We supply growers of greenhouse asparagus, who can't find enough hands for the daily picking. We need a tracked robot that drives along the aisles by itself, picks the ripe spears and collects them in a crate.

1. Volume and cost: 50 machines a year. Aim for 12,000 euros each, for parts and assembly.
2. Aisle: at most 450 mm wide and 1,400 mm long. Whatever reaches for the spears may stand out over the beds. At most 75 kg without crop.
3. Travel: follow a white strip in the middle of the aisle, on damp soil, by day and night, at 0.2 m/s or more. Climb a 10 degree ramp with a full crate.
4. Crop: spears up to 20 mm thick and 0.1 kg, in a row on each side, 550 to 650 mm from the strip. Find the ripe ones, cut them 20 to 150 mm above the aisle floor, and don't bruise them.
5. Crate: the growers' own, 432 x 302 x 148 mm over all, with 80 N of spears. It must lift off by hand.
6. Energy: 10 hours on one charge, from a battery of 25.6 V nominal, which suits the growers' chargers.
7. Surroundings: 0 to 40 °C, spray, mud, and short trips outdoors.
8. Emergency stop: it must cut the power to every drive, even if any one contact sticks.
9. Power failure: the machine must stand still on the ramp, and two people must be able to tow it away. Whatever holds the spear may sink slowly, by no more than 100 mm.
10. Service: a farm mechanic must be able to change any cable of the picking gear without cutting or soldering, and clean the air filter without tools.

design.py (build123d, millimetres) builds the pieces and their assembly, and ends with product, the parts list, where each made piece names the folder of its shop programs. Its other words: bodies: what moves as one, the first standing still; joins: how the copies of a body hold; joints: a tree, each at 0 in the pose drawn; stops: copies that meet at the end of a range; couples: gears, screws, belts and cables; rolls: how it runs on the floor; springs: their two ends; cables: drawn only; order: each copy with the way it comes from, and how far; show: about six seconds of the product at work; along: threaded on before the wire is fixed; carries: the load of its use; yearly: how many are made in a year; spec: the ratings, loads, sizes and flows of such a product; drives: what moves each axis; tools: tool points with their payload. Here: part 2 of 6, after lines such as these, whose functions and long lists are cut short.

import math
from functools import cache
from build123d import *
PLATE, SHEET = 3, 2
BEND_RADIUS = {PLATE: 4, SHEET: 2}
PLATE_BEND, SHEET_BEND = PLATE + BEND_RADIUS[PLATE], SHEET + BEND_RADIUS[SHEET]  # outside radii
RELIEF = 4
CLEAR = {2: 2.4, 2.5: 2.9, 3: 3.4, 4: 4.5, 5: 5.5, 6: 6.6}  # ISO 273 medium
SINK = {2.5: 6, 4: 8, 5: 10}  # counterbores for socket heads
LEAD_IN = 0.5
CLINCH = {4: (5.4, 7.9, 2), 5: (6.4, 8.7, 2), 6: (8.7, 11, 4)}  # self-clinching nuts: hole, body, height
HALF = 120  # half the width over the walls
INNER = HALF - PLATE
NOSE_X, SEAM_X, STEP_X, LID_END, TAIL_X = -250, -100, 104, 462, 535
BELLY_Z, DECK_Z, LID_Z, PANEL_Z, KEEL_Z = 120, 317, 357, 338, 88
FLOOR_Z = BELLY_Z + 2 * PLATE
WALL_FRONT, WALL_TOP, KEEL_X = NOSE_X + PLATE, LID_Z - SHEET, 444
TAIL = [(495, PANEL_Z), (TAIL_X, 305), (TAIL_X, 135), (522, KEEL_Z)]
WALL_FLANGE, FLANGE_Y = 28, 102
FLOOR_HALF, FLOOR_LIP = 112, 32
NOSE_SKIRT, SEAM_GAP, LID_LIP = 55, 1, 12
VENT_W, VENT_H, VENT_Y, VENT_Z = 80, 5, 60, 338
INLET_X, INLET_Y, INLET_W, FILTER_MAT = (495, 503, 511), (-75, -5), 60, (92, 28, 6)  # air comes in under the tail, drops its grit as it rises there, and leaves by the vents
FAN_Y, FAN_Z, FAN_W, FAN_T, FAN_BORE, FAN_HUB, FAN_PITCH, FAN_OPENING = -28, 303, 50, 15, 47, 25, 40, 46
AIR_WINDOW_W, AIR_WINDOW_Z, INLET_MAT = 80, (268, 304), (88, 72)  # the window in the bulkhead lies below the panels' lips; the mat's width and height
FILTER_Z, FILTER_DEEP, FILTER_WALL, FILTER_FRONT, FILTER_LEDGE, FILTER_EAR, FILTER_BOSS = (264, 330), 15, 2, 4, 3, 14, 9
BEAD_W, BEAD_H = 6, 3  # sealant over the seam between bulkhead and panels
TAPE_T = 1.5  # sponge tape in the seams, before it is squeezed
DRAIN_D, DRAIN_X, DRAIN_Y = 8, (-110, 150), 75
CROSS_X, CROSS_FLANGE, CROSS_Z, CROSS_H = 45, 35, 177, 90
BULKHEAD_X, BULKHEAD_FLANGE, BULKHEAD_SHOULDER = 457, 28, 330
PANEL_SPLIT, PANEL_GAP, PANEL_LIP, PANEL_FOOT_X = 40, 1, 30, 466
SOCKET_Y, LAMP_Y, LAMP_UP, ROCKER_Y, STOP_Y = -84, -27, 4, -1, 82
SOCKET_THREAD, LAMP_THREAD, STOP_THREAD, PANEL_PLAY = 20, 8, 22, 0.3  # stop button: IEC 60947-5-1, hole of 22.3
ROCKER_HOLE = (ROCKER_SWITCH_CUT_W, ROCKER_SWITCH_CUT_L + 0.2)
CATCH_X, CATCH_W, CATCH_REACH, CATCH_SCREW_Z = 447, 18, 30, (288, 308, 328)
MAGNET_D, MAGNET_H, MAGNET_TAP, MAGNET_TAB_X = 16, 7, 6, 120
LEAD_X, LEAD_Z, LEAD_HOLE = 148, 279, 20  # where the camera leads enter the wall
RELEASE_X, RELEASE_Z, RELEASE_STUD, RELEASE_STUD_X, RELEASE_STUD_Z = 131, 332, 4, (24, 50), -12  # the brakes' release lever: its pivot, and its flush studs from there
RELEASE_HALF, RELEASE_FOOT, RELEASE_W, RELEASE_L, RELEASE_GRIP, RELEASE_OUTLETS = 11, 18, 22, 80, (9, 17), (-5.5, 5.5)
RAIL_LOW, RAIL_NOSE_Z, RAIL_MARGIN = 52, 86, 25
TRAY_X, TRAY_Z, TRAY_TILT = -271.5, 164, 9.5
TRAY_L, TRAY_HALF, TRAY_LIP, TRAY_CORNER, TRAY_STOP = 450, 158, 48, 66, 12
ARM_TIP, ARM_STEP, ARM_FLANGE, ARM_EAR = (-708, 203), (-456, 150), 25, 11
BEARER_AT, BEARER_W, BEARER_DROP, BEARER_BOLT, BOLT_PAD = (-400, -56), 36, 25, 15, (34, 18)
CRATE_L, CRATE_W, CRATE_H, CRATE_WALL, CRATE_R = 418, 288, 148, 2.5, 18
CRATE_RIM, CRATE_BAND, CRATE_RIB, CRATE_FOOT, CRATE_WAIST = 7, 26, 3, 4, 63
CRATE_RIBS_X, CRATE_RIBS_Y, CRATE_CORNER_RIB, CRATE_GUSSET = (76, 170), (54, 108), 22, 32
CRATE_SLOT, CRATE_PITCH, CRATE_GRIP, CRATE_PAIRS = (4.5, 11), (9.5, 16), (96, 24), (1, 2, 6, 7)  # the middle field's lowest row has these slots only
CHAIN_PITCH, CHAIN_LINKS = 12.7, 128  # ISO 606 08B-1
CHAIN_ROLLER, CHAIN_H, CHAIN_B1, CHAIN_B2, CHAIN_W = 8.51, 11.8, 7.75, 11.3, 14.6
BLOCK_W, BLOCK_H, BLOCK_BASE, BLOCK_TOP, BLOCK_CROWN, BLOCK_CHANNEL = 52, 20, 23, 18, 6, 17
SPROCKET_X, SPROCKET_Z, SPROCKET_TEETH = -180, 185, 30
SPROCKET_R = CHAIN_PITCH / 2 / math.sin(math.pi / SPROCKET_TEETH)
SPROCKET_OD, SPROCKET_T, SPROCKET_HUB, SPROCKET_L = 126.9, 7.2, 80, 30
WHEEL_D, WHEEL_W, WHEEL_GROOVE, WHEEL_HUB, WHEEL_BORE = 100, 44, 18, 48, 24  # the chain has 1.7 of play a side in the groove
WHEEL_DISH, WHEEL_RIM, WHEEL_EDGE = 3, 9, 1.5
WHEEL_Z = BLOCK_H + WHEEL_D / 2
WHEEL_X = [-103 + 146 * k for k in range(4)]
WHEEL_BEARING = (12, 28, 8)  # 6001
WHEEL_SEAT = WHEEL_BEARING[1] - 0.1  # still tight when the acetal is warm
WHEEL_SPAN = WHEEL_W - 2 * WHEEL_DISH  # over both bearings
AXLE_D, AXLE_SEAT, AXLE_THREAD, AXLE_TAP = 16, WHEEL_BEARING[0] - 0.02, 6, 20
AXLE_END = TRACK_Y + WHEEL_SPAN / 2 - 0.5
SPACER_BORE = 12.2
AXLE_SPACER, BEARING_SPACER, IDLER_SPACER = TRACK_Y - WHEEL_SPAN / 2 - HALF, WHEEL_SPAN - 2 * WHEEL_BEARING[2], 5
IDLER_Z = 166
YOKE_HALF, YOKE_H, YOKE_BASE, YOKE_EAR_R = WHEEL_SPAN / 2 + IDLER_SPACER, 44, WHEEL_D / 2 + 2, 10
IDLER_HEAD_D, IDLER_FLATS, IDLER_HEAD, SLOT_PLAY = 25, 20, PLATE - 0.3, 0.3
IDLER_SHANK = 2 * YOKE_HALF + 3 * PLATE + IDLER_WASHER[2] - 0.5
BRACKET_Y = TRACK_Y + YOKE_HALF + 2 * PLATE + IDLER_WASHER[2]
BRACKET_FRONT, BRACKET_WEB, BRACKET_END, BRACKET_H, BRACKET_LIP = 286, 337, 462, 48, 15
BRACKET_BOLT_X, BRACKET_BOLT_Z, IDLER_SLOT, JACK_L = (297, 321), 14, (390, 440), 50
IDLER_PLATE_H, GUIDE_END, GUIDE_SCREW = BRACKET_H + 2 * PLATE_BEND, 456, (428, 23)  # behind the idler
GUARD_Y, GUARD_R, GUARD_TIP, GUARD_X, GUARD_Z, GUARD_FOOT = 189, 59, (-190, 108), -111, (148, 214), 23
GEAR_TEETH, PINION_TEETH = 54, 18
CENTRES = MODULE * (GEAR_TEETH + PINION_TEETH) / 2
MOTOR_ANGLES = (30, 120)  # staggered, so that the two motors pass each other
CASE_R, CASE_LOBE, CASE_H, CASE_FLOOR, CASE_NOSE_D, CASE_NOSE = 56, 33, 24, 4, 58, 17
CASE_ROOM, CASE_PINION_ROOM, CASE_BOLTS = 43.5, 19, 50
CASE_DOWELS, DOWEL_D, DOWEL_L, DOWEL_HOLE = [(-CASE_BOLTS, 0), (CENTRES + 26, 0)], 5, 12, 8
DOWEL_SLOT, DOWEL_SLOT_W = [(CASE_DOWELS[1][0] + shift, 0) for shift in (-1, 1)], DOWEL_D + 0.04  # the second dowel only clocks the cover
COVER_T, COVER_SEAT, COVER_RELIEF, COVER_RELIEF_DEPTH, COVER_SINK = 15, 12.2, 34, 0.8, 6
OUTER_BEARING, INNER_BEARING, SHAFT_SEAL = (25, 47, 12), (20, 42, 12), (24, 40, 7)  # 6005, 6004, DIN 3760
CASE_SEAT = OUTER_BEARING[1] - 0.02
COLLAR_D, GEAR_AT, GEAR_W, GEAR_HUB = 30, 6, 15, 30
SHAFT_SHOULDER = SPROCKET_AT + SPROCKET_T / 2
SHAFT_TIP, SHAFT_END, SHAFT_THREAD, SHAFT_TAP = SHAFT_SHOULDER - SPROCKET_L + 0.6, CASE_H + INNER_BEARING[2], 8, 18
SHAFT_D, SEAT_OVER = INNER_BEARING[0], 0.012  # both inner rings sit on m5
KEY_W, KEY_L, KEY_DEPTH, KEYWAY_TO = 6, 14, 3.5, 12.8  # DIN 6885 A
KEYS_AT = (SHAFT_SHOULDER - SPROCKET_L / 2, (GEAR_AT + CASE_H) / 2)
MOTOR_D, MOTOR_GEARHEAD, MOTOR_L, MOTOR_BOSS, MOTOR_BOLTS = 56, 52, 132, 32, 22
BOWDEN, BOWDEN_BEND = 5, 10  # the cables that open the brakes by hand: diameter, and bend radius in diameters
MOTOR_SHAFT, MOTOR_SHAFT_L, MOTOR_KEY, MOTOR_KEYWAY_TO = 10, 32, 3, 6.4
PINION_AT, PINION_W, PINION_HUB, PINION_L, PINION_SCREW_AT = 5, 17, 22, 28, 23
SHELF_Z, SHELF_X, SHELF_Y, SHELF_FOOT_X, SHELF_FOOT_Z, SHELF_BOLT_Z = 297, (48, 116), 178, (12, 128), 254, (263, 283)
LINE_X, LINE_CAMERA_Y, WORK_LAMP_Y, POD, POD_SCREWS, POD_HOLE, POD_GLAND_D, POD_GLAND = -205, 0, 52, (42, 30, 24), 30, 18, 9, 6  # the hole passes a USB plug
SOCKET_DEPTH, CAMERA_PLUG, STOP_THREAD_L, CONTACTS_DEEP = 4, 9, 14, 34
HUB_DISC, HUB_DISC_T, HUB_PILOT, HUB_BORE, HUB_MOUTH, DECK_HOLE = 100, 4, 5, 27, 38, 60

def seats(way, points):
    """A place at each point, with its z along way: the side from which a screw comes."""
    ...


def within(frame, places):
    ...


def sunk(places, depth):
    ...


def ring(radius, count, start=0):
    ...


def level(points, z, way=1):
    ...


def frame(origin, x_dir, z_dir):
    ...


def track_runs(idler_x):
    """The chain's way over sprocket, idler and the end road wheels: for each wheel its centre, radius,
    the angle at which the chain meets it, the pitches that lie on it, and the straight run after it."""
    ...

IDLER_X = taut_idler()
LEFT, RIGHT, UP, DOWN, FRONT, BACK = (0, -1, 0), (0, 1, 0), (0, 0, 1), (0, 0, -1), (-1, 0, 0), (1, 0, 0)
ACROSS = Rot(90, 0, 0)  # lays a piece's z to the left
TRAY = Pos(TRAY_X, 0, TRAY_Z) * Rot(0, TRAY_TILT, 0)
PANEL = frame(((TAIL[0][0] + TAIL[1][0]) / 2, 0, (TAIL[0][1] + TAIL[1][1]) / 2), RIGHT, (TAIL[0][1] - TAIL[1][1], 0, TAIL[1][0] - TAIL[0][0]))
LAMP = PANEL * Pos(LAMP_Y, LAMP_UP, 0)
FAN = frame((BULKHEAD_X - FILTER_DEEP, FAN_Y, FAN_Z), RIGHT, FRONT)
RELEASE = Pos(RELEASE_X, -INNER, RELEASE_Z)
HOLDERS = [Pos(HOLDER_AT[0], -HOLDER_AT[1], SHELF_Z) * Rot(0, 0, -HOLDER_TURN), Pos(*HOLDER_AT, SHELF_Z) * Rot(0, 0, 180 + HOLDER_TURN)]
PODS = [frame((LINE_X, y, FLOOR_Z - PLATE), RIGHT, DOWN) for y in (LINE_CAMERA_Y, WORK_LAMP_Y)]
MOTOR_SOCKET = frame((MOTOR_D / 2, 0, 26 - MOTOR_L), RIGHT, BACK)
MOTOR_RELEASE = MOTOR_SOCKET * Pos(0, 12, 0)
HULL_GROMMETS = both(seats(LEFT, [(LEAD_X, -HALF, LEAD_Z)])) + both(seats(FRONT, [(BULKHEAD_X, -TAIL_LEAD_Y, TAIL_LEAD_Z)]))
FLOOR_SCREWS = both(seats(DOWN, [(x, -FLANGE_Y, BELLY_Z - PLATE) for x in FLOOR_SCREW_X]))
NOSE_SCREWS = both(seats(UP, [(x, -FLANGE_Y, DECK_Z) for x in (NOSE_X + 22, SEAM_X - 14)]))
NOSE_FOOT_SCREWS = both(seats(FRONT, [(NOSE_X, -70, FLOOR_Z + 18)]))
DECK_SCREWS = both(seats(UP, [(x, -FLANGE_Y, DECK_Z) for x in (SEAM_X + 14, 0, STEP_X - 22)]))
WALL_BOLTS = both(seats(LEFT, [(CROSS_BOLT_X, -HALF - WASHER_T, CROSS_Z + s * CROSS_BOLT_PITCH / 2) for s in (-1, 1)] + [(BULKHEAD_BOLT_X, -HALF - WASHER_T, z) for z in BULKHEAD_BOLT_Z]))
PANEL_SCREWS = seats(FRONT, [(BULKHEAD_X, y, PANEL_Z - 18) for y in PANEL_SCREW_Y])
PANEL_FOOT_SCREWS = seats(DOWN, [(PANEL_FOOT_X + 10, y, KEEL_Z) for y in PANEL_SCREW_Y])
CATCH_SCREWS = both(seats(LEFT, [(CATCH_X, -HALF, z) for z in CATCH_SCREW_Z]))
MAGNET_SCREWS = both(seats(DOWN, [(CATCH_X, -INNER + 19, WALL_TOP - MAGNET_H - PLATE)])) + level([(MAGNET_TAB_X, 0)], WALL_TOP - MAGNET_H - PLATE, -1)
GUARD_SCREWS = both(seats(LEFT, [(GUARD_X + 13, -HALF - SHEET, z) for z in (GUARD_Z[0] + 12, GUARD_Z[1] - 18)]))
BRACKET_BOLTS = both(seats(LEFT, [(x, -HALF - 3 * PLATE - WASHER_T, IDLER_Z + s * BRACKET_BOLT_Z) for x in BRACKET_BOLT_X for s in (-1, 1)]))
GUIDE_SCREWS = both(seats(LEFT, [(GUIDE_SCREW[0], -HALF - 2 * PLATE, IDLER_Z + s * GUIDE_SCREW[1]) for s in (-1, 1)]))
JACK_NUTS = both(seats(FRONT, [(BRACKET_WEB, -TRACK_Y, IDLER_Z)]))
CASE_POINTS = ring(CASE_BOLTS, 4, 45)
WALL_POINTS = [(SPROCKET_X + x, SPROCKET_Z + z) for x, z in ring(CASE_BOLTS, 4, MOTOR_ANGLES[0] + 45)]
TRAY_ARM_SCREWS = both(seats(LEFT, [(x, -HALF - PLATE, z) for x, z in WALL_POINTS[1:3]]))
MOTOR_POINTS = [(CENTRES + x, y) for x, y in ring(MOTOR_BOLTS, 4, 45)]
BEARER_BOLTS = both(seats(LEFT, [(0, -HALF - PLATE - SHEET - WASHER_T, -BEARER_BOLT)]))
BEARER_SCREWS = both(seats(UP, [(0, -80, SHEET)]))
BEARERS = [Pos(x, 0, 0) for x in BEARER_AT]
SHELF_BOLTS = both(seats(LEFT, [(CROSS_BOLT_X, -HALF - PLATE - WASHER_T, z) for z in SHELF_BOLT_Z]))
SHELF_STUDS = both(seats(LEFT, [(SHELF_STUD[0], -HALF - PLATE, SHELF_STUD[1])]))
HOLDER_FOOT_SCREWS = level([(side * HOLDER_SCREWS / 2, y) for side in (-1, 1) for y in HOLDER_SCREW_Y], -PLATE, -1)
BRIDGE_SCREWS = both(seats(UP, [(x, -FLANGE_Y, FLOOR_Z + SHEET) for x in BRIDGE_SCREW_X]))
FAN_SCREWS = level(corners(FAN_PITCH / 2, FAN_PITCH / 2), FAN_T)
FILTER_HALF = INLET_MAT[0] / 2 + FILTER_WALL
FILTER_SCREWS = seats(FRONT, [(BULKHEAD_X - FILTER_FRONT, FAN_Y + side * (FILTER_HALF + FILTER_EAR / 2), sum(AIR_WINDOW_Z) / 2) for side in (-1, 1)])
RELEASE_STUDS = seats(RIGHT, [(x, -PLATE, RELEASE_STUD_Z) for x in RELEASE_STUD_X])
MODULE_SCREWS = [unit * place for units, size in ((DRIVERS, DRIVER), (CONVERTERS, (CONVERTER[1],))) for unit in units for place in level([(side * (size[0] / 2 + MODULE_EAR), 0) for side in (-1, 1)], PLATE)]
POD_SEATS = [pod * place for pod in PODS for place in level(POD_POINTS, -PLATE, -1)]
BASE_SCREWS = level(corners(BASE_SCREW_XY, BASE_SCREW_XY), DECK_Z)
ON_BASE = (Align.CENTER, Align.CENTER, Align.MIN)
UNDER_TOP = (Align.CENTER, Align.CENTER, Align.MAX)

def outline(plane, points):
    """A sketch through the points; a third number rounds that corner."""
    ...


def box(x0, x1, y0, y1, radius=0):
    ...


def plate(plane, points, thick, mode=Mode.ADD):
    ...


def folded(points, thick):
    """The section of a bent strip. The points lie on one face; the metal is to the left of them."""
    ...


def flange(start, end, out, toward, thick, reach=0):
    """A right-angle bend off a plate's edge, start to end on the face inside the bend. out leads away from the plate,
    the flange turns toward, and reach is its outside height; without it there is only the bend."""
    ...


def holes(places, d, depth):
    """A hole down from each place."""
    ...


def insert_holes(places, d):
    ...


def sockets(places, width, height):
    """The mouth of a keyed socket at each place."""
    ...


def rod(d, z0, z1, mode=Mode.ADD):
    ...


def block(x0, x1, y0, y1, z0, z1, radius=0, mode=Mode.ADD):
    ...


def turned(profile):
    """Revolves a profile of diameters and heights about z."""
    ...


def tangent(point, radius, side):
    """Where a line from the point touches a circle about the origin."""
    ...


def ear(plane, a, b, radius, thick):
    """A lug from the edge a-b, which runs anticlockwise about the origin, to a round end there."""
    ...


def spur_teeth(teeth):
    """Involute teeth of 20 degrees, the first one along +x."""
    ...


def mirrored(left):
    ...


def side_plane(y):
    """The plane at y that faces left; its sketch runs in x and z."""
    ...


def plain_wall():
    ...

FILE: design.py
def make_left_wall():
    with BuildPart() as wall:
        add(plain_wall())
        holes(sunk(within(RELEASE, RELEASE_STUDS), -PLATE), RELEASE_STUD, PLATE)
    return wall.part


def make_right_wall():
    return mirrored(plain_wall())


def make_floor():
    front = WALL_FRONT + PLATE_BEND
    with BuildPart() as floor:
        block(front, BULKHEAD_X, -FLOOR_HALF, FLOOR_HALF, FLOOR_Z - PLATE, FLOOR_Z)
        flange((front, -FLOOR_HALF + 25, FLOOR_Z), (front, FLOOR_HALF - 25, FLOOR_Z), FRONT, UP, PLATE, FLOOR_LIP)
        holes(FLOOR_SCREWS, CLINCH[5][0], 10)
        holes(NOSE_FOOT_SCREWS, CLINCH[4][0], 7)
        holes(BRIDGE_SCREWS, CLEAR[5], 6)
        holes(POD_SEATS, CLEAR[3], PLATE)
        holes(PODS, POD_HOLE, PLATE)
        holes(level([(x, side * DRAIN_Y) for x in DRAIN_X for side in (-1, 1)], FLOOR_Z), DRAIN_D, PLATE)
    return floor.part


def make_cross_member():
    with BuildPart() as member:
        plate(Plane.XY.offset(CROSS_Z - CROSS_H / 2), folded([(CROSS_X - CROSS_FLANGE, -INNER), (CROSS_X, -INNER), (CROSS_X, INNER), (CROSS_X - CROSS_FLANGE, INNER)], PLATE), CROSS_H)
        holes(WALL_BOLTS, CLINCH[6][0], 9)
        holes(MODULE_SCREWS, 3, 7)
    return member.part


def make_edge_trim():  # the harness lies on it
    top, half = CROSS_Z + CROSS_H / 2, INNER - 12
    with BuildPart() as trim:
        block(CROSS_X - PLATE - 1.5, CROSS_X + 1.5, -half, half, top - 6, top + 2)
        block(CROSS_X - PLATE + 0.2, CROSS_X - 0.2, -half, half, top - 6, top, mode=Mode.SUBTRACT)
    return trim.part


def make_rear_bulkhead():
    half, low, back = INNER - PLATE_BEND, KEEL_Z + SHEET + PLATE_BEND, BULKHEAD_X + PLATE
    head = [(half, low), (half, BULKHEAD_SHOULDER), (half - 2, BULKHEAD_SHOULDER), (half - 2, BULKHEAD_SHOULDER + RELIEF), (INNER - 0.5, BULKHEAD_SHOULDER + RELIEF), (INNER - 0.5, WALL_TOP - 0.5)]
    with BuildPart() as bulkhead:
        plate(Plane.YZ.offset(BULKHEAD_X), head + [(-y, z) for y, z in head[::-1]], PLATE)
        for side in (-1, 1):
            flange((back, side * half, low + RELIEF), (back, side * half, BULKHEAD_SHOULDER), (0, side, 0), BACK, PLATE, BULKHEAD_FLANGE)
        flange((back, RELIEF - half, low), (back, half - RELIEF, low), DOWN, BACK, PLATE, BULKHEAD_FLANGE)
        holes(HULL_GROMMETS[2:], LEAD_HOLE, PLATE)
        holes(PANEL_SCREWS, CLEAR[4], PLATE)
        plate(Plane.YZ.offset(BULKHEAD_X), box(FAN_Y - AIR_WINDOW_W / 2, FAN_Y + AIR_WINDOW_W / 2, *AIR_WINDOW_Z, 5), PLATE, Mode.SUBTRACT)
        holes(sunk(FILTER_SCREWS, FILTER_FRONT), 4, PLATE)
        holes(WALL_BOLTS, CLINCH[6][0], 9)
        holes(PANEL_FOOT_SCREWS, CLINCH[4][0], 6)
    return bulkhead.part


def make_nose_cover():
    under, front, half = DECK_Z - PLATE, NOSE_X + PLATE_BEND, HALF - BEND_RADIUS[PLATE] + 0.2
    with BuildPart() as cover:
        block(front, SEAM_X - SEAM_GAP, -half, half, under, DECK_Z)
        flange((front, 1 - half, under), (front, half - 1, under), FRONT, DOWN, PLATE, DECK_Z - BELLY_Z)
        plate(Plane.YZ.offset(NOSE_X), box(0.5 - HALF, HALF - 0.5, BELLY_Z, DECK_Z - PLATE_BEND - RELIEF, 1.5), PLATE)  # it covers the walls' front edges
        for side in (-1, 1):
            flange((front + 1, side * half, under), (SEAM_X - SEAM_GAP, side * half, under), (0, side, 0), DOWN, PLATE, NOSE_SKIRT)
        holes(NOSE_SCREWS + NOSE_FOOT_SCREWS, CLEAR[4], PLATE)
    return cover.part


def make_deck():
    tab = WALL_TOP - MAGNET_H - PLATE_BEND
    with BuildPart() as deck:
        plate(side_plane(HALF), folded([(SEAM_X, DECK_Z - PLATE), (STEP_X, DECK_Z - PLATE), (STEP_X, WALL_TOP)], PLATE), 2 * HALF)
        with BuildSketch(Plane.YZ.offset(STEP_X - PLATE)):
            with Locations((-VENT_Y, VENT_Z), (VENT_Y, VENT_Z)):
                SlotOverall(VENT_W, VENT_H)
        extrude(amount=PLATE, mode=Mode.SUBTRACT)
        block(STEP_X - PLATE, STEP_X, -CATCH_W / 2 - 2, CATCH_W / 2 + 2, tab - 2, WALL_TOP, mode=Mode.SUBTRACT)  # a tab for the lid's front magnet
        block(STEP_X - PLATE, STEP_X, -CATCH_W / 2, CATCH_W / 2, tab - 2, tab)
        flange((STEP_X, -CATCH_W / 2, tab), (STEP_X, CATCH_W / 2, tab), UP, BACK, PLATE, CATCH_REACH)
        holes(MAGNET_SCREWS[2:], CLEAR[4], PLATE)
        holes(level([(0, 0)], DECK_Z), DECK_HOLE, PLATE)
        holes(BASE_SCREWS, CLEAR[5], PLATE)
        holes(DECK_SCREWS, CLEAR[4], PLATE)
    return deck.part


def make_deck_seal():  # on the deck's front edge
    with BuildPart() as seal:
        block(SEAM_X - TAPE_T, SEAM_X, -HALF, HALF, DECK_Z - PLATE, DECK_Z)
    return seal.part


def foam_mat(length, width):
    with BuildPart() as mat:
        block(-length / 2, length / 2, -width / 2, width / 2, 0, FILTER_MAT[2], 3)
    return mat.part


@cache
def make_filter_mat():  # open-cell foam that keeps spray out of the vents
    return foam_mat(*FILTER_MAT[:2])


def make_inlet_mat():  # stands loose in the filter box; with the lid off it is pulled out by its top edge, and washed
    return foam_mat(*INLET_MAT)


def make_filter_box():  # holds the inlet mat over the bulkhead's window, and carries the fan
    front, mat, (low, high), slot = BULKHEAD_X - FILTER_DEEP, BULKHEAD_X - FILTER_MAT[2], FILTER_Z, INLET_MAT[0] / 2
    inserts, ear_z, reach = sunk(within(FAN, FAN_SCREWS), FAN_T), FILTER_SCREWS[0].position.Z, FILTER_HALF + FILTER_EAR
    with BuildPart() as case:
        plate(Plane.YZ.offset(front), box(FAN_Y - FILTER_HALF, FAN_Y + FILTER_HALF, low, high, FILTER_WALL), FILTER_DEEP)
        plate(Plane.YZ.offset(BULKHEAD_X - FILTER_FRONT), box(FAN_Y - reach, FAN_Y + reach, ear_z - FILTER_EAR / 2, ear_z + FILTER_EAR / 2, 3), FILTER_FRONT)
        block(mat, BULKHEAD_X, FAN_Y - slot, FAN_Y + slot, low + FILTER_WALL, high, mode=Mode.SUBTRACT)
        block(front + FILTER_FRONT, mat, FAN_Y - slot + FILTER_LEDGE, FAN_Y + slot - FILTER_LEDGE, low + FILTER_WALL + FILTER_LEDGE, high - FILTER_WALL, mode=Mode.SUBTRACT)
        with Locations(*inserts):  # the bosses also back the mat
            Cylinder(FILTER_BOSS / 2, mat - front, align=UNDER_TOP)
        holes([FAN], FAN_OPENING, FILTER_FRONT)
        insert_holes(inserts, 4)
        holes(FILTER_SCREWS, CLEAR[4], FILTER_FRONT)
    return case.part


def make_lid():
    front = STEP_X - PLATE
    with BuildPart() as lid:
        block(front, LID_END, -HALF, HALF, WALL_TOP, LID_Z)
        for side, x in ((-1, front), (1, LID_END)):
            flange((front + 1, side * HALF, WALL_TOP), (LID_END - 1, side * HALF, WALL_TOP), (0, side, 0), DOWN, SHEET, LID_LIP)
            flange((x, 1 - HALF, WALL_TOP), (x, HALF - 1, WALL_TOP), (side, 0, 0), DOWN, SHEET, LID_LIP)
    return lid.part


def make_lid_catch():  # carries a pot magnet under the lid
    top = WALL_TOP - MAGNET_H
    with BuildPart() as catch:
        plate(Plane.YZ.offset(-CATCH_W / 2), folded([(CATCH_REACH - INNER, top), (-INNER, top), (-INNER, CATCH_SCREW_Z[0] - 8)], PLATE), CATCH_W)
        holes(within(Pos(-CATCH_X, 0, 0), CATCH_SCREWS), 3, 7)
        holes(within(Pos(-CATCH_X, 0, 0), MAGNET_SCREWS), CLEAR[4], PLATE)
    return catch.part


TAIL_SECTION = folded([(PANEL_FOOT_X, KEEL_Z), *TAIL[::-1], (BULKHEAD_X + PLATE, PANEL_Z), (BULKHEAD_X + PLATE, PANEL_Z - PANEL_LIP)], SHEET)


def tail_panel(y0, y1):
    """A width of the tail's skin, with its hidden screw lips."""
    back = BULKHEAD_X + PLATE
    plate(side_plane(y1), TAIL_SECTION, y1 - y0)
    for side in (-1, 1):
        block(back, back + SHEET_BEND, *sorted((side * (INNER - 10), side * HALF)), PANEL_Z - PANEL_LIP, PANEL_Z, mode=Mode.SUBTRACT)
    holes(PANEL_SCREWS, CLINCH[4][0], 6)
    holes(PANEL_FOOT_SCREWS, CLEAR[4], SHEET)


def make_rear_panel():
    with BuildPart() as panel:
        tail_panel(0.5 - INNER, PANEL_SPLIT - PANEL_GAP / 2)
        holes([PANEL * Pos(SOCKET_Y, 0, 0)], SOCKET_THREAD + PANEL_PLAY, SHEET)
        holes([LAMP], LAMP_THREAD + PANEL_PLAY, SHEET)
        with Locations(PANEL * Pos(ROCKER_Y, 0, 0)):
            Box(*ROCKER_HOLE, 3 * SHEET, mode=Mode.SUBTRACT)
        with BuildSketch(Plane.XY.offset(KEEL_Z)):
            with Locations(*[(x, y) for x in INLET_X for y in INLET_Y]):
                SlotOverall(INLET_W, VENT_H, rotation=90)
        extrude(amount=SHEET, mode=Mode.SUBTRACT)
    return panel.part


def make_panel_seal():  # on the rear panel's edge
    with BuildPart() as seal:
        plate(side_plane(PANEL_SPLIT - PANEL_GAP / 2 + TAPE_T), TAIL_SECTION, TAPE_T)
    return seal.part


def make_tail_seal():  # fills the gutter between bulkhead and panels from wall to wall, so that the lid's drips run off over the tail
    back = BULKHEAD_X + PLATE
    with BuildPart() as bead:
        with BuildSketch(side_plane(INNER)):
            Polygon((back, PANEL_Z - SHEET_BEND), (back + BEAD_W, PANEL_Z - SHEET_BEND), (back + BEAD_W, PANEL_Z), (back, PANEL_Z + BEAD_H), align=None)
            with Locations((back + BEAD_W, PANEL_Z - BEAD_W)):
                RectangleRounded(2 * BEAD_W, 2 * BEAD_W, SHEET_BEND, mode=Mode.SUBTRACT)
        extrude(amount=2 * INNER)
    return bead.part


def make_stop_panel():
    with BuildPart() as panel:
        tail_panel(PANEL_SPLIT + PANEL_GAP / 2, INNER - 0.5)
        holes([PANEL * Pos(STOP_Y, 0, 0)], STOP_THREAD + PANEL_PLAY, SHEET)
    return panel.part


@cache
def make_left_rail():
    top, front, back = BELLY_Z - PLATE_BEND, WALL_FRONT, KEEL_X - RELIEF
    with BuildPart() as rail:
        plate(side_plane(-INNER), [(front, top), (front, RAIL_NOSE_Z, 3), (SPROCKET_X, RAIL_NOSE_Z, 10), (WHEEL_X[0] - RAIL_MARGIN, RAIL_LOW, 10),
                                   (WHEEL_X[-1] + RAIL_MARGIN, RAIL_LOW, 10), (back, KEEL_Z, 10), (back, top)], PLATE)
        flange((front, -INNER, top), (back, -INNER, top), UP, RIGHT, PLATE, WALL_FLANGE)
        holes(seats(LEFT, [(x, -HALF, WHEEL_Z) for x in WHEEL_X]), SPACER_BORE, PLATE)
        holes(FLOOR_SCREWS, CLEAR[5], PLATE)
        holes(sunk(BRIDGE_SCREWS, SHEET + 2 * PLATE), CLINCH[5][1] + 1.3, PLATE)  # room for the wall's nuts
    return rail.part


def make_right_rail():
    return mirrored(make_left_rail())


# ================================================================ tray and crate
@cache
def make_left_tray_arm():
    under_tray = lambda x: (x, TRAY_Z + (TRAY_X - x) * math.tan(math.radians(TRAY_TILT)))
    slope = (Vector(ARM_STEP) - Vector(ARM_TIP)).normalized()
    rise = Vector(-slope.Y, slope.X) * PLATE_BEND
    tip, step = Vector(ARM_TIP) + rise, Vector(ARM_STEP) + rise
    low = BELLY_Z + PLATE + PLATE_BEND
    (upper_x, upper_z), (lower_x, lower_z) = WALL_POINTS[1:3]
    with BuildPart() as arm:
        plate(side_plane(-HALF), [
            (*under_tray(tip.X), 3), (tip.X, tip.Y), (step.X, step.Y), (step.X, low), (NOSE_X - RELIEF, low), (NOSE_X - RELIEF, low + RELIEF, 1.5), (NOSE_X, low + RELIEF, 1.5),
            (NOSE_X, lower_z - ARM_EAR, 2), (lower_x + ARM_EAR, lower_z - ARM_EAR, 5), (lower_x + ARM_EAR, lower_z + ARM_EAR, 3), (upper_x + ARM_EAR, lower_z + 2 * ARM_EAR, 15),
            (upper_x + ARM_EAR, upper_z + ARM_EAR, 5), (NOSE_X, upper_z + ARM_EAR, 5), (*under_tray(TRAY_X + 8), 4)], PLATE)
        flange((tip.X, -HALF, tip.Y), (step.X - 2 * RELIEF * slope.X, -HALF, step.Y - 2 * RELIEF * slope.Y), (slope.Y, 0, -slope.X), RIGHT, PLATE, ARM_FLANGE)
        flange((step.X, -HALF, low), (NOSE_X - RELIEF, -HALF, low), DOWN, RIGHT, PLATE, ARM_FLANGE)
        holes(TRAY_ARM_SCREWS + [TRAY * bearer * BEARER_BOLTS[0] for bearer in BEARERS], CLEAR[6], 8)
    return arm.part


def make_right_tray_arm():
    return mirrored(make_left_tray_arm())


def make_tray_bearer():  # under the tray
    with BuildPart() as bearer:
        plate(Plane.YZ.offset(-BEARER_W / 2), folded([(HALF, -BEARER_DROP), (HALF, 0), (-HALF, 0), (-HALF, -BEARER_DROP)], PLATE), BEARER_W)
        holes(BEARER_BOLTS, CLINCH[6][0], 11)
        holes(BEARER_SCREWS, CLINCH[5][0], 6)
    return bearer.part


@cache
def make_bolt_pad():  # the oval plate under each of the tray's bolts
    with BuildPart() as pad:
        with BuildSketch():
            SlotOverall(*BOLT_PAD)
            Circle(CLEAR[6] / 2, mode=Mode.SUBTRACT)
        extrude(amount=SHEET)
    return pad.part


def make_tray():
    front, back, half, stop_half = SHEET_BEND - TRAY_L, -TRAY_STOP - SHEET_BEND, TRAY_HALF - SHEET_BEND, TRAY_HALF - 25
    lip = lambda a, b: [(a, SHEET_BEND), (b, SHEET_BEND), (b, TRAY_LIP, 8), (a, TRAY_LIP, 8)]
    corner = [(front, half), (0, half), (0, stop_half + RELIEF, 2), (back - 2, stop_half + RELIEF, 1.5), (back - 2, stop_half, 1.5), (back, stop_half)]
    with BuildPart() as tray:
        plate(Plane.XY, corner + [(x, -y, *radius) for x, y, *radius in corner[::-1]], SHEET)
        flange((front, 1 - half, SHEET), (front, half - 1, SHEET), FRONT, UP, SHEET)
        plate(Plane.YZ.offset(-TRAY_L), lip(1 - half, half - 1), SHEET)
        flange((back, -stop_half, SHEET), (back, stop_half, SHEET), BACK, UP, SHEET)
        plate(Plane.YZ.offset(-TRAY_STOP - SHEET), lip(-stop_half, stop_half), SHEET)
        for side in (-1, 1):
            for x0, x1 in ((front + 1, front + TRAY_CORNER), (-TRAY_CORNER, 0)):
                flange((x0, side * half, SHEET), (x1, side * half, SHEET), (0, side, 0), UP, SHEET)
                plate(side_plane(side * TRAY_HALF + SHEET * (side < 0)), lip(x0, x1), SHEET)
        holes([bearer * place for bearer in BEARERS for place in BEARER_SCREWS], CLEAR[5], SHEET)
    return tray.part


def make_crate():
    band, rows = CRATE_H - CRATE_BAND, (CRATE_WAIST / 2 + 3, CRATE_WAIST + 30)
    sill = band - 2 - CRATE_GRIP[1]
    walls = ((CRATE_RIBS_X, Rot(0, 0, 0), CRATE_W, 9), (CRATE_RIBS_Y, Rot(0, 0, 90), CRATE_L, 5))  # sides, ends
    lattice = lambda x, z, columns: [(x + place.position.X, 0, z + place.position.Y) for place in GridLocations(*CRATE_PITCH, columns, 3).local_locations]
    with BuildPart() as crate:
        for grow, z, thick in ((0, 0, CRATE_H), (CRATE_RIM, CRATE_H - CRATE_RIB, CRATE_RIB), (CRATE_RIM, band, CRATE_WALL)):  # body, rim, stacking band
            block(-CRATE_L / 2 - grow, CRATE_L / 2 + grow, -CRATE_W / 2 - grow, CRATE_W / 2 + grow, z, z + thick, CRATE_R)
        for ribs, turn, across, _ in walls:
            with Locations(turn):
                with Locations(*[(side * x, 0, CRATE_FOOT) for x in ribs for side in (-1, 1)]):
                    Box(CRATE_WALL, across + 2 * CRATE_RIB, band - CRATE_FOOT, align=ON_BASE)
                with Locations(*[(side * x, 0, band) for x in (*ribs, ribs[1] + CRATE_CORNER_RIB) for side in (-1, 1)]):
                    Box(CRATE_WALL, across + 2 * CRATE_RIM - 1, CRATE_BAND, align=ON_BASE)
                with Locations(*[(side * sum(ribs) / 2, 0, CRATE_WAIST) for side in (-1, 1)]):
                    Box(ribs[1] - ribs[0], across + 2 * CRATE_RIB, CRATE_WALL)
                with Locations((0, 0, CRATE_FOOT)):
                    Box(2 * ribs[1] + CRATE_WALL, across + 2 * CRATE_RIB, CRATE_WALL, align=ON_BASE)
            gusset = [(across / 2 - 1, band - CRATE_GUSSET), (across / 2 + CRATE_RIM - 0.5, band)]  # the band's ribs run out down the wall
            for x in (ribs[1] + CRATE_CORNER_RIB, *ribs[across == CRATE_W:]):
                for side in (-1, 1):
                    plate(Plane(turn * Location(Plane.YZ.offset(side * x - CRATE_WALL / 2))), gusset + [(-y, z) for y, z in gusset[::-1]], CRATE_WALL)
        block(0.5 - CRATE_RIM - CRATE_L / 2, CRATE_L / 2 + CRATE_RIM - 0.5, -CRATE_WALL / 2, CRATE_WALL / 2, band, CRATE_H)  # over each hand hole
        block(-CRATE_RIB - CRATE_L / 2, CRATE_L / 2 + CRATE_RIB, -CRATE_RIBS_Y[0], CRATE_RIBS_Y[0], sill - CRATE_WALL, sill)  # and under it
        for z0, z1 in ((0, CRATE_FOOT), (CRATE_FOOT + CRATE_WALL, CRATE_H)):  # under the floor, and the inside
            block(CRATE_WALL - CRATE_L / 2, CRATE_L / 2 - CRATE_WALL, CRATE_WALL - CRATE_W / 2, CRATE_W / 2 - CRATE_WALL, z0, z1, CRATE_R - CRATE_WALL, Mode.SUBTRACT)
        plate(Plane.YZ.offset(-CRATE_L), box(-CRATE_GRIP[0] / 2, CRATE_GRIP[0] / 2, sill, band - 2, 4), 2 * CRATE_L, Mode.SUBTRACT)  # hand holes
        with GridLocations(34, 62, 11, 4):  # drain slots
            Box(8, 50, 2 * (CRATE_FOOT + CRATE_WALL) + 1, mode=Mode.SUBTRACT)
        for ribs, turn, across, columns in walls:
            slots = [slot for side in (-1, 1) for z in rows for slot in lattice(side * sum(ribs) / 2, z, columns)]
            if across == CRATE_W:
                slots += [(x, 0, z) for x, _, z in lattice(0, rows[0], 15) if z > rows[0] - 1 or round(abs(x) / CRATE_PITCH[0]) in CRATE_PAIRS]
            with Locations(*[turn * Pos(x, side * across / 2, z) for x, _, z in slots for side in (-1, 1)]):
                Box(CRATE_SLOT[0], 3 * CRATE_WALL, CRATE_SLOT[1], mode=Mode.SUBTRACT)
    return crate.part

# ================================================================ running gear
def chain_links():
    """The middle of each link, in a plane whose y is up. A roller lies in each gap of the sprocket."""
    runs, pins = track_runs(IDLER_X), []
    tooth = math.tau / SPROCKET_TEETH
    start = (runs[0][2] - math.radians(MOTOR_ANGLES[0])) % tooth / tooth
    for link in range(CHAIN_LINKS):
        left = start + link
        for centre, radius, meets, wrapped, straight in runs:
            if left < wrapped + straight:
                angle = meets - min(left, wrapped) * 2 * math.asin(CHAIN_PITCH / 2 / radius)
                out = Vector(math.cos(angle), math.sin(angle))
                pins.append(centre + out * radius + Vector(out.Y, -out.X) * max(left - wrapped, 0) * CHAIN_PITCH)
                break
            left -= wrapped + straight
    return [Location((p + q) / 2, (0, 0, math.degrees(math.atan2(q.Y - p.Y, q.X - p.X)))) for p, q in zip(pins, pins[1:] + pins[:1])]


def make_track():
    """Roller chain with a crowned rubber block on every outer link."""
    pins = [(-CHAIN_PITCH / 2, 0), (CHAIN_PITCH / 2, 0)]
    with BuildPart() as inner:
        with BuildSketch(Plane.XY.offset(-CHAIN_B2 / 2), Plane.XY.offset(CHAIN_B1 / 2)):
            SlotCenterToCenter(CHAIN_PITCH, CHAIN_H)
        extrude(amount=(CHAIN_B2 - CHAIN_B1) / 2)
        with Locations(*pins):
            Cylinder(CHAIN_ROLLER / 2, CHAIN_B1)
    with BuildPart() as outer:
        with BuildSketch(Plane.YZ):
            with BuildLine():
                Polyline((BLOCK_H - BLOCK_CROWN, -BLOCK_W / 2), (0, -BLOCK_W / 2), (0, BLOCK_W / 2), (BLOCK_H - BLOCK_CROWN, BLOCK_W / 2))
                ThreePointArc((BLOCK_H - BLOCK_CROWN, BLOCK_W / 2), (BLOCK_H, 0), (BLOCK_H - BLOCK_CROWN, -BLOCK_W / 2))
            make_face()
        extrude(amount=BLOCK_BASE / 2, both=True)
        flank = [(BLOCK_BASE / 2, 0), (BLOCK_BASE / 2, BLOCK_H / 2), (BLOCK_TOP / 2, BLOCK_H + 1)]
        plate(Plane.XY.offset(-BLOCK_W), flank + [(-x, y) for x, y in flank[::-1]], 2 * BLOCK_W, Mode.INTERSECT)
        Box(2 * BLOCK_BASE, CHAIN_H + 1, BLOCK_CHANNEL, mode=Mode.SUBTRACT)
        with BuildSketch(Plane.XY.offset(-CHAIN_W / 2), Plane.XY.offset(CHAIN_B2 / 2)):
            SlotCenterToCenter(CHAIN_PITCH, CHAIN_H)
            Rectangle(CHAIN_PITCH, CHAIN_H, align=(Align.CENTER, Align.MIN))
        extrude(amount=(CHAIN_W - CHAIN_B2) / 2)
    return Part(Compound([(inner, outer)[k % 2].part.solid().moved(place) for k, place in enumerate(chain_links())]).wrapped)


def make_sprocket():
    seat, side = 0.505 * CHAIN_ROLLER + 0.1, 0.13 * CHAIN_PITCH
    with BuildPart() as sprocket:
        turned([(SHAFT_D, SPROCKET_T / 2), (SPROCKET_OD - CHAIN_PITCH, SPROCKET_T / 2), (SPROCKET_OD, SPROCKET_T / 2 - side), (SPROCKET_OD, side - SPROCKET_T / 2),
                (SPROCKET_OD - CHAIN_PITCH, -SPROCKET_T / 2), (SPROCKET_HUB, -SPROCKET_T / 2), (SPROCKET_HUB, SPROCKET_T / 2 - SPROCKET_L), (SHAFT_D, SPROCKET_T / 2 - SPROCKET_L)])
        with BuildSketch(Plane.XY.offset(-SPROCKET_T / 2)):
            with PolarLocations(SPROCKET_R, SPROCKET_TEETH):
                Circle(seat)
                Polygon((-0.4 * seat, -0.9 * seat), (seat, -1.5 * seat), (seat, 1.5 * seat), (-0.4 * seat, 0.9 * seat), align=None)
        extrude(amount=SPROCKET_T, mode=Mode.SUBTRACT)
        block(0, KEYWAY_TO, -KEY_W / 2, KEY_W / 2, -SPROCKET_L, SPROCKET_T, mode=Mode.SUBTRACT)
    return sprocket.part


# Half of a wheel: from the bore over the dished face to the floor of the chain's groove.
WHEEL_BORE_PROFILE = [(WHEEL_SEAT + 1, WHEEL_SPAN / 2), (WHEEL_SEAT, WHEEL_SPAN / 2 - 0.5), (WHEEL_SEAT, BEARING_SPACER / 2), (WHEEL_BORE, BEARING_SPACER / 2)]
WHEEL_DISH_PROFILE = [(WHEEL_D - 2 * WHEEL_RIM, WHEEL_W / 2), (WHEEL_D - 2 * WHEEL_RIM - 2 * WHEEL_DISH, WHEEL_SPAN / 2)]
WHEEL_TREAD_PROFILE = [(WHEEL_D - 2 * WHEEL_EDGE, WHEEL_W / 2), (WHEEL_D, WHEEL_W / 2 - WHEEL_EDGE), (WHEEL_D, WHEEL_GROOVE / 2), (WHEEL_HUB, WHEEL_GROOVE / 2)]


@cache
def make_wheel():
    half = WHEEL_BORE_PROFILE[::-1] + WHEEL_DISH_PROFILE[::-1] + WHEEL_TREAD_PROFILE
    with BuildPart() as wheel:
        turned(half + [(d, -z) for d, z in half[::-1]])
    return wheel.part


AXLE_PROFILE = [(AXLE_SEAT - 1, AXLE_END), (AXLE_SEAT, AXLE_END - 0.5), (AXLE_SEAT, INNER), (AXLE_D, INNER)]


@cache
def make_axle():  # runs through both rails; the front one takes a tow strap
    with BuildPart() as axle:
        turned([(0, AXLE_END), *AXLE_PROFILE, *[(d, -z) for d, z in AXLE_PROFILE[::-1]], (0, -AXLE_END)])
        holes(level([(0, 0)], AXLE_END) + level([(0, 0)], -AXLE_END, -1), AXLE_THREAD, AXLE_TAP)
    return axle.part


IDLER_AXLE_PROFILE = [(AXLE_SEAT - 1, IDLER_SHANK), (AXLE_SEAT, IDLER_SHANK - 0.5), (AXLE_SEAT, 0), (IDLER_HEAD_D, 0), (IDLER_HEAD_D, -IDLER_HEAD)]


@cache
def make_idler_axle():  # its head slides captive in the idler plate's slot, where two flats keep it from turning with the axle bolt
    with BuildPart() as axle:
        turned([(0, IDLER_SHANK), *IDLER_AXLE_PROFILE, (0, -IDLER_HEAD)])
        for side in (-1, 1):
            block(-IDLER_HEAD_D, IDLER_HEAD_D, *sorted((side * IDLER_FLATS / 2, side * IDLER_HEAD_D)), -IDLER_HEAD, 0, mode=Mode.SUBTRACT)
        holes(level([(0, 0)], IDLER_SHANK), AXLE_THREAD, AXLE_TAP)
    return axle.part


@cache
def spacer(length):
    with BuildPart() as sleeve:
        rod(AXLE_D, 0, length)
        rod(SPACER_BORE, 0, length, Mode.SUBTRACT)
    return sleeve.part


def make_axle_spacer():
    return spacer(AXLE_SPACER)


def make_bearing_spacer():
    return spacer(BEARING_SPACER)


def make_idler_spacer():
    return spacer(IDLER_SPACER)


def idler_slot(y, width):
    with BuildSketch(side_plane(y)) as slot:
        with Locations((sum(IDLER_SLOT) / 2, 0)):
            SlotCenterToCenter(IDLER_SLOT[1] - IDLER_SLOT[0], width)
    extrude(slot.sketch, PLATE, mode=Mode.SUBTRACT)


@cache
def make_idler_plate():
    end, half = IDLER_HEAD_D / 2 + SLOT_PLAY, (IDLER_FLATS + SLOT_PLAY) / 2
    with BuildPart() as pad:
        plate(side_plane(-HALF), box(BRACKET_FRONT, BRACKET_END, -IDLER_PLATE_H / 2, IDLER_PLATE_H / 2, 6), PLATE)
        plate(side_plane(-HALF), box(IDLER_SLOT[0] - end, IDLER_SLOT[1] + end, -half, half, 3), PLATE, Mode.SUBTRACT)
        holes(within(Pos(0, 0, -IDLER_Z), BRACKET_BOLTS), CLEAR[6], 12)
        holes(within(Pos(0, 0, -IDLER_Z), GUIDE_SCREWS), CLEAR[5], 2 * PLATE)
    return pad.part


@cache
def make_idler_guide():  # takes the axle's inner end, and with it half of the chain's pull, straight into the wall
    half = IDLER_PLATE_H / 2
    with BuildPart() as guide:
        plate(side_plane(-HALF - PLATE), [(BRACKET_FRONT, -half, 6), (GUIDE_END, -half, half - 1), (GUIDE_END, half, half - 1), (BRACKET_FRONT, half, 6)], PLATE)
        idler_slot(-HALF - PLATE, WHEEL_BEARING[0] + SLOT_PLAY)
        holes(within(Pos(0, 0, -IDLER_Z), BRACKET_BOLTS), CLEAR[6], 9)
        holes(within(Pos(0, 0, -IDLER_Z), GUIDE_SCREWS), CLEAR[5], PLATE)
    return guide.part


@cache
def make_idler_bracket():
    foot, web = -HALF - 3 * PLATE, BRACKET_WEB
    with BuildPart() as bracket:
        plate(Plane.XY.offset(-BRACKET_H / 2), folded([(BRACKET_FRONT, foot), (web, foot), (web, -BRACKET_Y), (BRACKET_END, -BRACKET_Y)], PLATE), BRACKET_H)
        for side in (-1, 1):
            flange((web + 16, -BRACKET_Y, side * BRACKET_H / 2), (BRACKET_END, -BRACKET_Y, side * BRACKET_H / 2), (0, 0, side), LEFT, PLATE, BRACKET_LIP)
        idler_slot(PLATE - BRACKET_Y, CLEAR[6])
        holes(within(Pos(0, 0, -IDLER_Z), BRACKET_BOLTS), CLEAR[6], 6)
        holes(within(Pos(0, 0, -IDLER_Z), JACK_NUTS), CLINCH[6][0], PLATE)
    return bracket.part


@cache
def make_idler_yoke():  # the jack screw pushes both ends of the axle through it
    out, root = YOKE_HALF + PLATE, BEND_RADIUS[PLATE] - YOKE_BASE
    with BuildPart() as yoke:
        block(-YOKE_BASE - PLATE, -YOKE_BASE, PLATE_BEND - out, out - PLATE_BEND, -YOKE_H / 2, YOKE_H / 2)
        for side in (-1, 1):
            flange((-YOKE_BASE, side * (out - PLATE_BEND), -YOKE_H / 2), (-YOKE_BASE, side * (out - PLATE_BEND), YOKE_H / 2), (0, side, 0), BACK, PLATE)
            ear(side_plane(side * out + PLATE * (side < 0)), (root, YOKE_H / 2), (root, -YOKE_H / 2), YOKE_EAR_R, PLATE)
        holes(seats(LEFT, [(0, -out, 0)]), SPACER_BORE, 2 * out)
    return yoke.part


@cache
def make_left_guard():
    tip, web, (low, high) = (GUARD_TIP[0] - SPROCKET_X, GUARD_TIP[1] - SPROCKET_Z), GUARD_X - SHEET_BEND - 2, GUARD_Z
    with BuildPart() as guard:
        with BuildSketch(side_plane(SHEET - GUARD_Y)) as face:
            with Locations((SPROCKET_X, SPROCKET_Z)):
                Circle(GUARD_R)
                Polygon(tangent(tip, GUARD_R, -1), tip, (web - SPROCKET_X, low - SPROCKET_Z), (web - SPROCKET_X, high - SPROCKET_Z), (0, high - SPROCKET_Z), align=None)
            fillet(face.vertices().sort_by(Axis.Y)[0], 5)
        extrude(amount=SHEET)
        plate(Plane.XY.offset(low), folded([(web, -GUARD_Y), (GUARD_X, -GUARD_Y), (GUARD_X, -HALF - SHEET), (GUARD_X + GUARD_FOOT, -HALF - SHEET)], SHEET), high - low)
        holes(GUARD_SCREWS, CLEAR[5], SHEET)
    return guard.part


def make_right_guard():
    return mirrored(make_left_guard())


# ================================================================ track drive
def case_outline():
    """The gear case seen along the shaft: two rounds and their tangents."""
    angle = math.acos((CASE_R - CASE_LOBE) / CENTRES)
    c, s = math.cos(angle), math.sin(angle)
    with BuildSketch() as sketch:
        with BuildLine():
            ThreePointArc((CASE_R * c, CASE_R * s), (-CASE_R, 0), (CASE_R * c, -CASE_R * s))
            ThreePointArc((CENTRES + CASE_LOBE * c, -CASE_LOBE * s), (CENTRES + CASE_LOBE, 0), (CENTRES + CASE_LOBE * c, CASE_LOBE * s))
            for side in (-1, 1):
                Line((CASE_R * c, side * CASE_R * s), (CENTRES + CASE_LOBE * c, side * CASE_LOBE * s))
        make_face()
    return sketch.sketch


@cache
def make_gear_case():
    with BuildPart() as case:
        extrude(case_outline(), CASE_H, dir=UP)
        rod(CASE_NOSE_D, -CASE_NOSE, 0)
        holes(level([(0, 0)], CASE_H), 2 * CASE_ROOM, CASE_H - CASE_FLOOR)
        holes(level([(CENTRES, 0)], CASE_H), 2 * CASE_PINION_ROOM, CASE_H - CASE_FLOOR)
        rod(CASE_SEAT, CASE_FLOOR - OUTER_BEARING[2], CASE_FLOOR, Mode.SUBTRACT)
        rod(SHAFT_SEAL[1], -CASE_NOSE, 0, Mode.SUBTRACT)
        rims = case.edges().filter_by(GeomType.CIRCLE)
        chamfer(rims.group_by(Axis.Z)[0] + rims.filter_by(lambda e: abs(e.radius - CASE_SEAT / 2) < 0.01).sort_by(Axis.Z)[-1:], LEAD_IN)
        holes(level(CASE_POINTS, CASE_H), CLEAR[6], CASE_H)
        holes(level(CASE_DOWELS, CASE_H), DOWEL_D, DOWEL_HOLE)
    return case.part


@cache
def make_gear_cover():  # its inner face lies on z = 0; four screws from outside draw wall, case and cover together
    with BuildPart() as cover:
        extrude(case_outline(), COVER_T, dir=UP)
        rod(INNER_BEARING[1], 0, COVER_SEAT, Mode.SUBTRACT)
        holes(level([(CENTRES, 0)], COVER_T), MOTOR_BOSS, COVER_T)
        rims = cover.edges().filter_by(GeomType.CIRCLE)
        chamfer(rims.filter_by(lambda e: abs(e.radius - INNER_BEARING[1] / 2) < 0.01).sort_by(Axis.Z)[:1] + rims.filter_by(lambda e: abs(e.radius - MOTOR_BOSS / 2) < 0.01).sort_by(Axis.Z)[-1:], LEAD_IN)
        rod(COVER_RELIEF, 0, COVER_SEAT + COVER_RELIEF_DEPTH, Mode.SUBTRACT)
        holes(level(CASE_POINTS, COVER_T), 6, COVER_T)
        holes(level(MOTOR_POINTS, COVER_T), CLEAR[5], COVER_T)
        holes(level(MOTOR_POINTS, 0, -1), SINK[5], COVER_SINK)
        holes(level(CASE_DOWELS[:1], 0, -1), DOWEL_D, DOWEL_HOLE)
        with BuildSketch():
            SlotCenterPoint(CASE_DOWELS[1], DOWEL_SLOT[1], DOWEL_SLOT_W)
        extrude(amount=DOWEL_HOLE, mode=Mode.SUBTRACT)
    return cover.part


# The shaft from its sprocket end to the collar, and from its inner end to the collar. The outer bearing passes clear over the seal's track.
OUTER_BEARING_AT = CASE_FLOOR - OUTER_BEARING[2]
SHAFT_OUTER_PROFILE = [(SHAFT_D - 1, SHAFT_TIP), (SHAFT_D - 0.02, SHAFT_TIP + 0.5), (SHAFT_D - 0.02, SHAFT_SHOULDER), (SHAFT_SEAL[0] - 1, SHAFT_SHOULDER), (SHAFT_SEAL[0], SHAFT_SHOULDER + 1.5),
                       (SHAFT_SEAL[0], OUTER_BEARING_AT - 1), (OUTER_BEARING[0] + SEAT_OVER, OUTER_BEARING_AT), (OUTER_BEARING[0] + SEAT_OVER, CASE_FLOOR), (COLLAR_D, CASE_FLOOR)]
SHAFT_INNER_PROFILE = [(SHAFT_D - 1, SHAFT_END), (SHAFT_D + SEAT_OVER, SHAFT_END - 0.5), (SHAFT_D + SEAT_OVER, GEAR_AT), (COLLAR_D, GEAR_AT)]
KEYS = [frame((SHAFT_D / 2 - KEY_DEPTH, 0, z), UP, BACK) for z in KEYS_AT]


@cache
def make_sprocket_shaft():
    with BuildPart() as shaft:
        turned([(0, SHAFT_TIP), *SHAFT_OUTER_PROFILE, *SHAFT_INNER_PROFILE[::-1], (0, SHAFT_END)])
        holes(level([(0, 0)], SHAFT_TIP, -1), SHAFT_THREAD, SHAFT_TAP)
        with BuildSketch(*[Plane(key) for key in KEYS]):
            SlotOverall(KEY_L, KEY_W)
        extrude(amount=KEY_W, mode=Mode.SUBTRACT)
    return shaft.part


def bore_profile(d, z0, z1):
    """A bore with a lead-in at each mouth, from z1 down to z0."""
    return [(d + 1, z1), (d, z1 - 0.5), (d, z0 + 0.5), (d + 1, z0)]


def bored(profile):
    revolve(outline(Plane.XZ, [(0, profile[0][1]), *[(d / 2, z) for d, z in profile], (0, profile[-1][1])]), Axis.Z, mode=Mode.SUBTRACT)


GEAR_L = CASE_H - GEAR_AT
GEAR_BORE_PROFILE = bore_profile(SHAFT_D + 0.05, 0, GEAR_L)


@cache
def make_drive_gear():
    with BuildPart() as gear:
        extrude(spur_teeth(GEAR_TEETH), GEAR_W, dir=UP)
        rod(GEAR_HUB, GEAR_W, GEAR_L)
        bored(GEAR_BORE_PROFILE)
        block(0, KEYWAY_TO, -KEY_W / 2, KEY_W / 2, 0, GEAR_L, mode=Mode.SUBTRACT)
    return gear.part


PINION_BORE_PROFILE = bore_profile(MOTOR_SHAFT, 0, PINION_L)
PINION_SCREW = seats(RIGHT, [(0, PINION_HUB / 2, PINION_SCREW_AT)])


@cache
def make_drive_pinion():
    with BuildPart() as pinion:
        extrude(spur_teeth(PINION_TEETH), PINION_W, dir=UP)
        rod(PINION_HUB, PINION_W, PINION_L)
        bored(PINION_BORE_PROFILE)
        block(0, MOTOR_KEYWAY_TO, -MOTOR_KEY / 2, MOTOR_KEY / 2, 0, PINION_L, mode=Mode.SUBTRACT)
        holes(PINION_SCREW, 4, PINION_HUB / 2)
    return pinion.part


@cache
def make_track_motor():  # its flange lies on z = 0 and the shaft points up
    brake = MOTOR_L - 36
    with BuildPart() as motor:
        turned([(0, 4), (MOTOR_BOSS - 1, 4), (MOTOR_BOSS - 0.04, 3.5), (MOTOR_BOSS - 0.04, 0), (MOTOR_D, 0), (MOTOR_D, -MOTOR_GEARHEAD), (MOTOR_D - 4, -MOTOR_GEARHEAD),
                (MOTOR_D - 4, -brake), (MOTOR_D - 8, -brake), (MOTOR_D - 8, 14 - MOTOR_L), (MOTOR_D - 16, 14 - MOTOR_L), (MOTOR_D - 16, -MOTOR_L), (0, -MOTOR_L)])
        holes(level(ring(MOTOR_BOLTS, 4, 45), 0), 5, 10)
        rod(MOTOR_SHAFT + 0.2, -10, 4, Mode.SUBTRACT)
        with Locations(MOTOR_SOCKET):
            Box(20, 14, 10, align=UNDER_TOP)
        sockets([MOTOR_SOCKET], 15, 9)
        with Locations(MOTOR_RELEASE):  # the hand release's cable stop
            Box(10, 10, 10, align=UNDER_TOP)
        holes([MOTOR_RELEASE], BOWDEN + 0.5, SOCKET_DEPTH)
    return motor.part


@cache
def make_track_motor_shaft():  # with its key, in the pinion's frame
    face = CASE_H + COVER_T - PINION_AT
    with BuildPart() as shaft:
        rod(MOTOR_SHAFT - 0.03, face - MOTOR_SHAFT_L, face + 10)
        block(0, MOTOR_KEYWAY_TO - 0.2, 0.02 - MOTOR_KEY / 2, MOTOR_KEY / 2 - 0.02, face - MOTOR_SHAFT_L + 2, face - 10)
    return shaft.part


RELEASE_MOUTHS = level([(x, sum(RELEASE_GRIP) / 2) for x in RELEASE_OUTLETS], -RELEASE_FOOT, -1)


def make_release_housing():  # its back lies on y = 0 and the lever's pivot on the y axis
    with BuildPart() as housing:
        plate(side_plane(PLATE), box(-RELEASE_HALF, RELEASE_STUD_X[1] + 8, -RELEASE_FOOT, 8, 3), PLATE)
        plate(side_plane(RELEASE_W), box(-RELEASE_HALF, RELEASE_HALF, -RELEASE_FOOT, 8, 3), RELEASE_W)
        block(-7, RELEASE_HALF, *RELEASE_GRIP, -7, 8, mode=Mode.SUBTRACT)
        holes(seats(RIGHT, [(0, RELEASE_W - 1, 0)]), 5, RELEASE_W - PLATE - 1)
        holes(sunk(RELEASE_STUDS, -2 * PLATE), CLEAR[RELEASE_STUD], PLATE)
        holes(RELEASE_MOUTHS, BOWDEN + 0.5, SOCKET_DEPTH)
    return housing.part


def make_release_lever():  # raised past centre it holds both brakes open, and the lid can't be put on
    with BuildPart() as lever:
        plate(side_plane(RELEASE_GRIP[1] - 0.2), [(-6, -6, 5), (20, -6), (RELEASE_L, -1, 2), (RELEASE_L, 6, 2), (-6, 6, 5)], RELEASE_GRIP[1] - RELEASE_GRIP[0] - 0.4)
        with Locations(Pos(0, RELEASE_W - 1, 0) * ACROSS):
            Cylinder(2.5, RELEASE_W - PLATE - 1, align=ON_BASE)
    return lever.part


# ================================================================ cameras
@cache
def make_left_camera_shelf():
    top = SHELF_Z - PLATE_BEND
    with BuildPart() as shelf:
        plate(side_plane(-HALF), box(*SHELF_FOOT_X, SHELF_FOOT_Z, top, 3), PLATE)
        flange((SHELF_X[0], -HALF - PLATE, top), (SHELF_X[1], -HALF - PLATE, top), UP, LEFT, PLATE)
        plate(Plane.XY.offset(SHELF_Z - PLATE), [(SHELF_X[0], -HALF - PLATE_BEND), (SHELF_X[0], -SHELF_Y, 5), (SHELF_X[1], -SHELF_Y, 5), (SHELF_X[1], -HALF - PLATE_BEND)], PLATE)
        holes(SHELF_BOLTS, CLEAR[6], 5)
        holes(SHELF_STUDS, 6, PLATE)
        holes(within(HOLDERS[0], HOLDER_FOOT_SCREWS), CLEAR[4], PLATE)
    return shelf.part


def make_right_camera_shelf():
    return mirrored(make_left_camera_shelf())
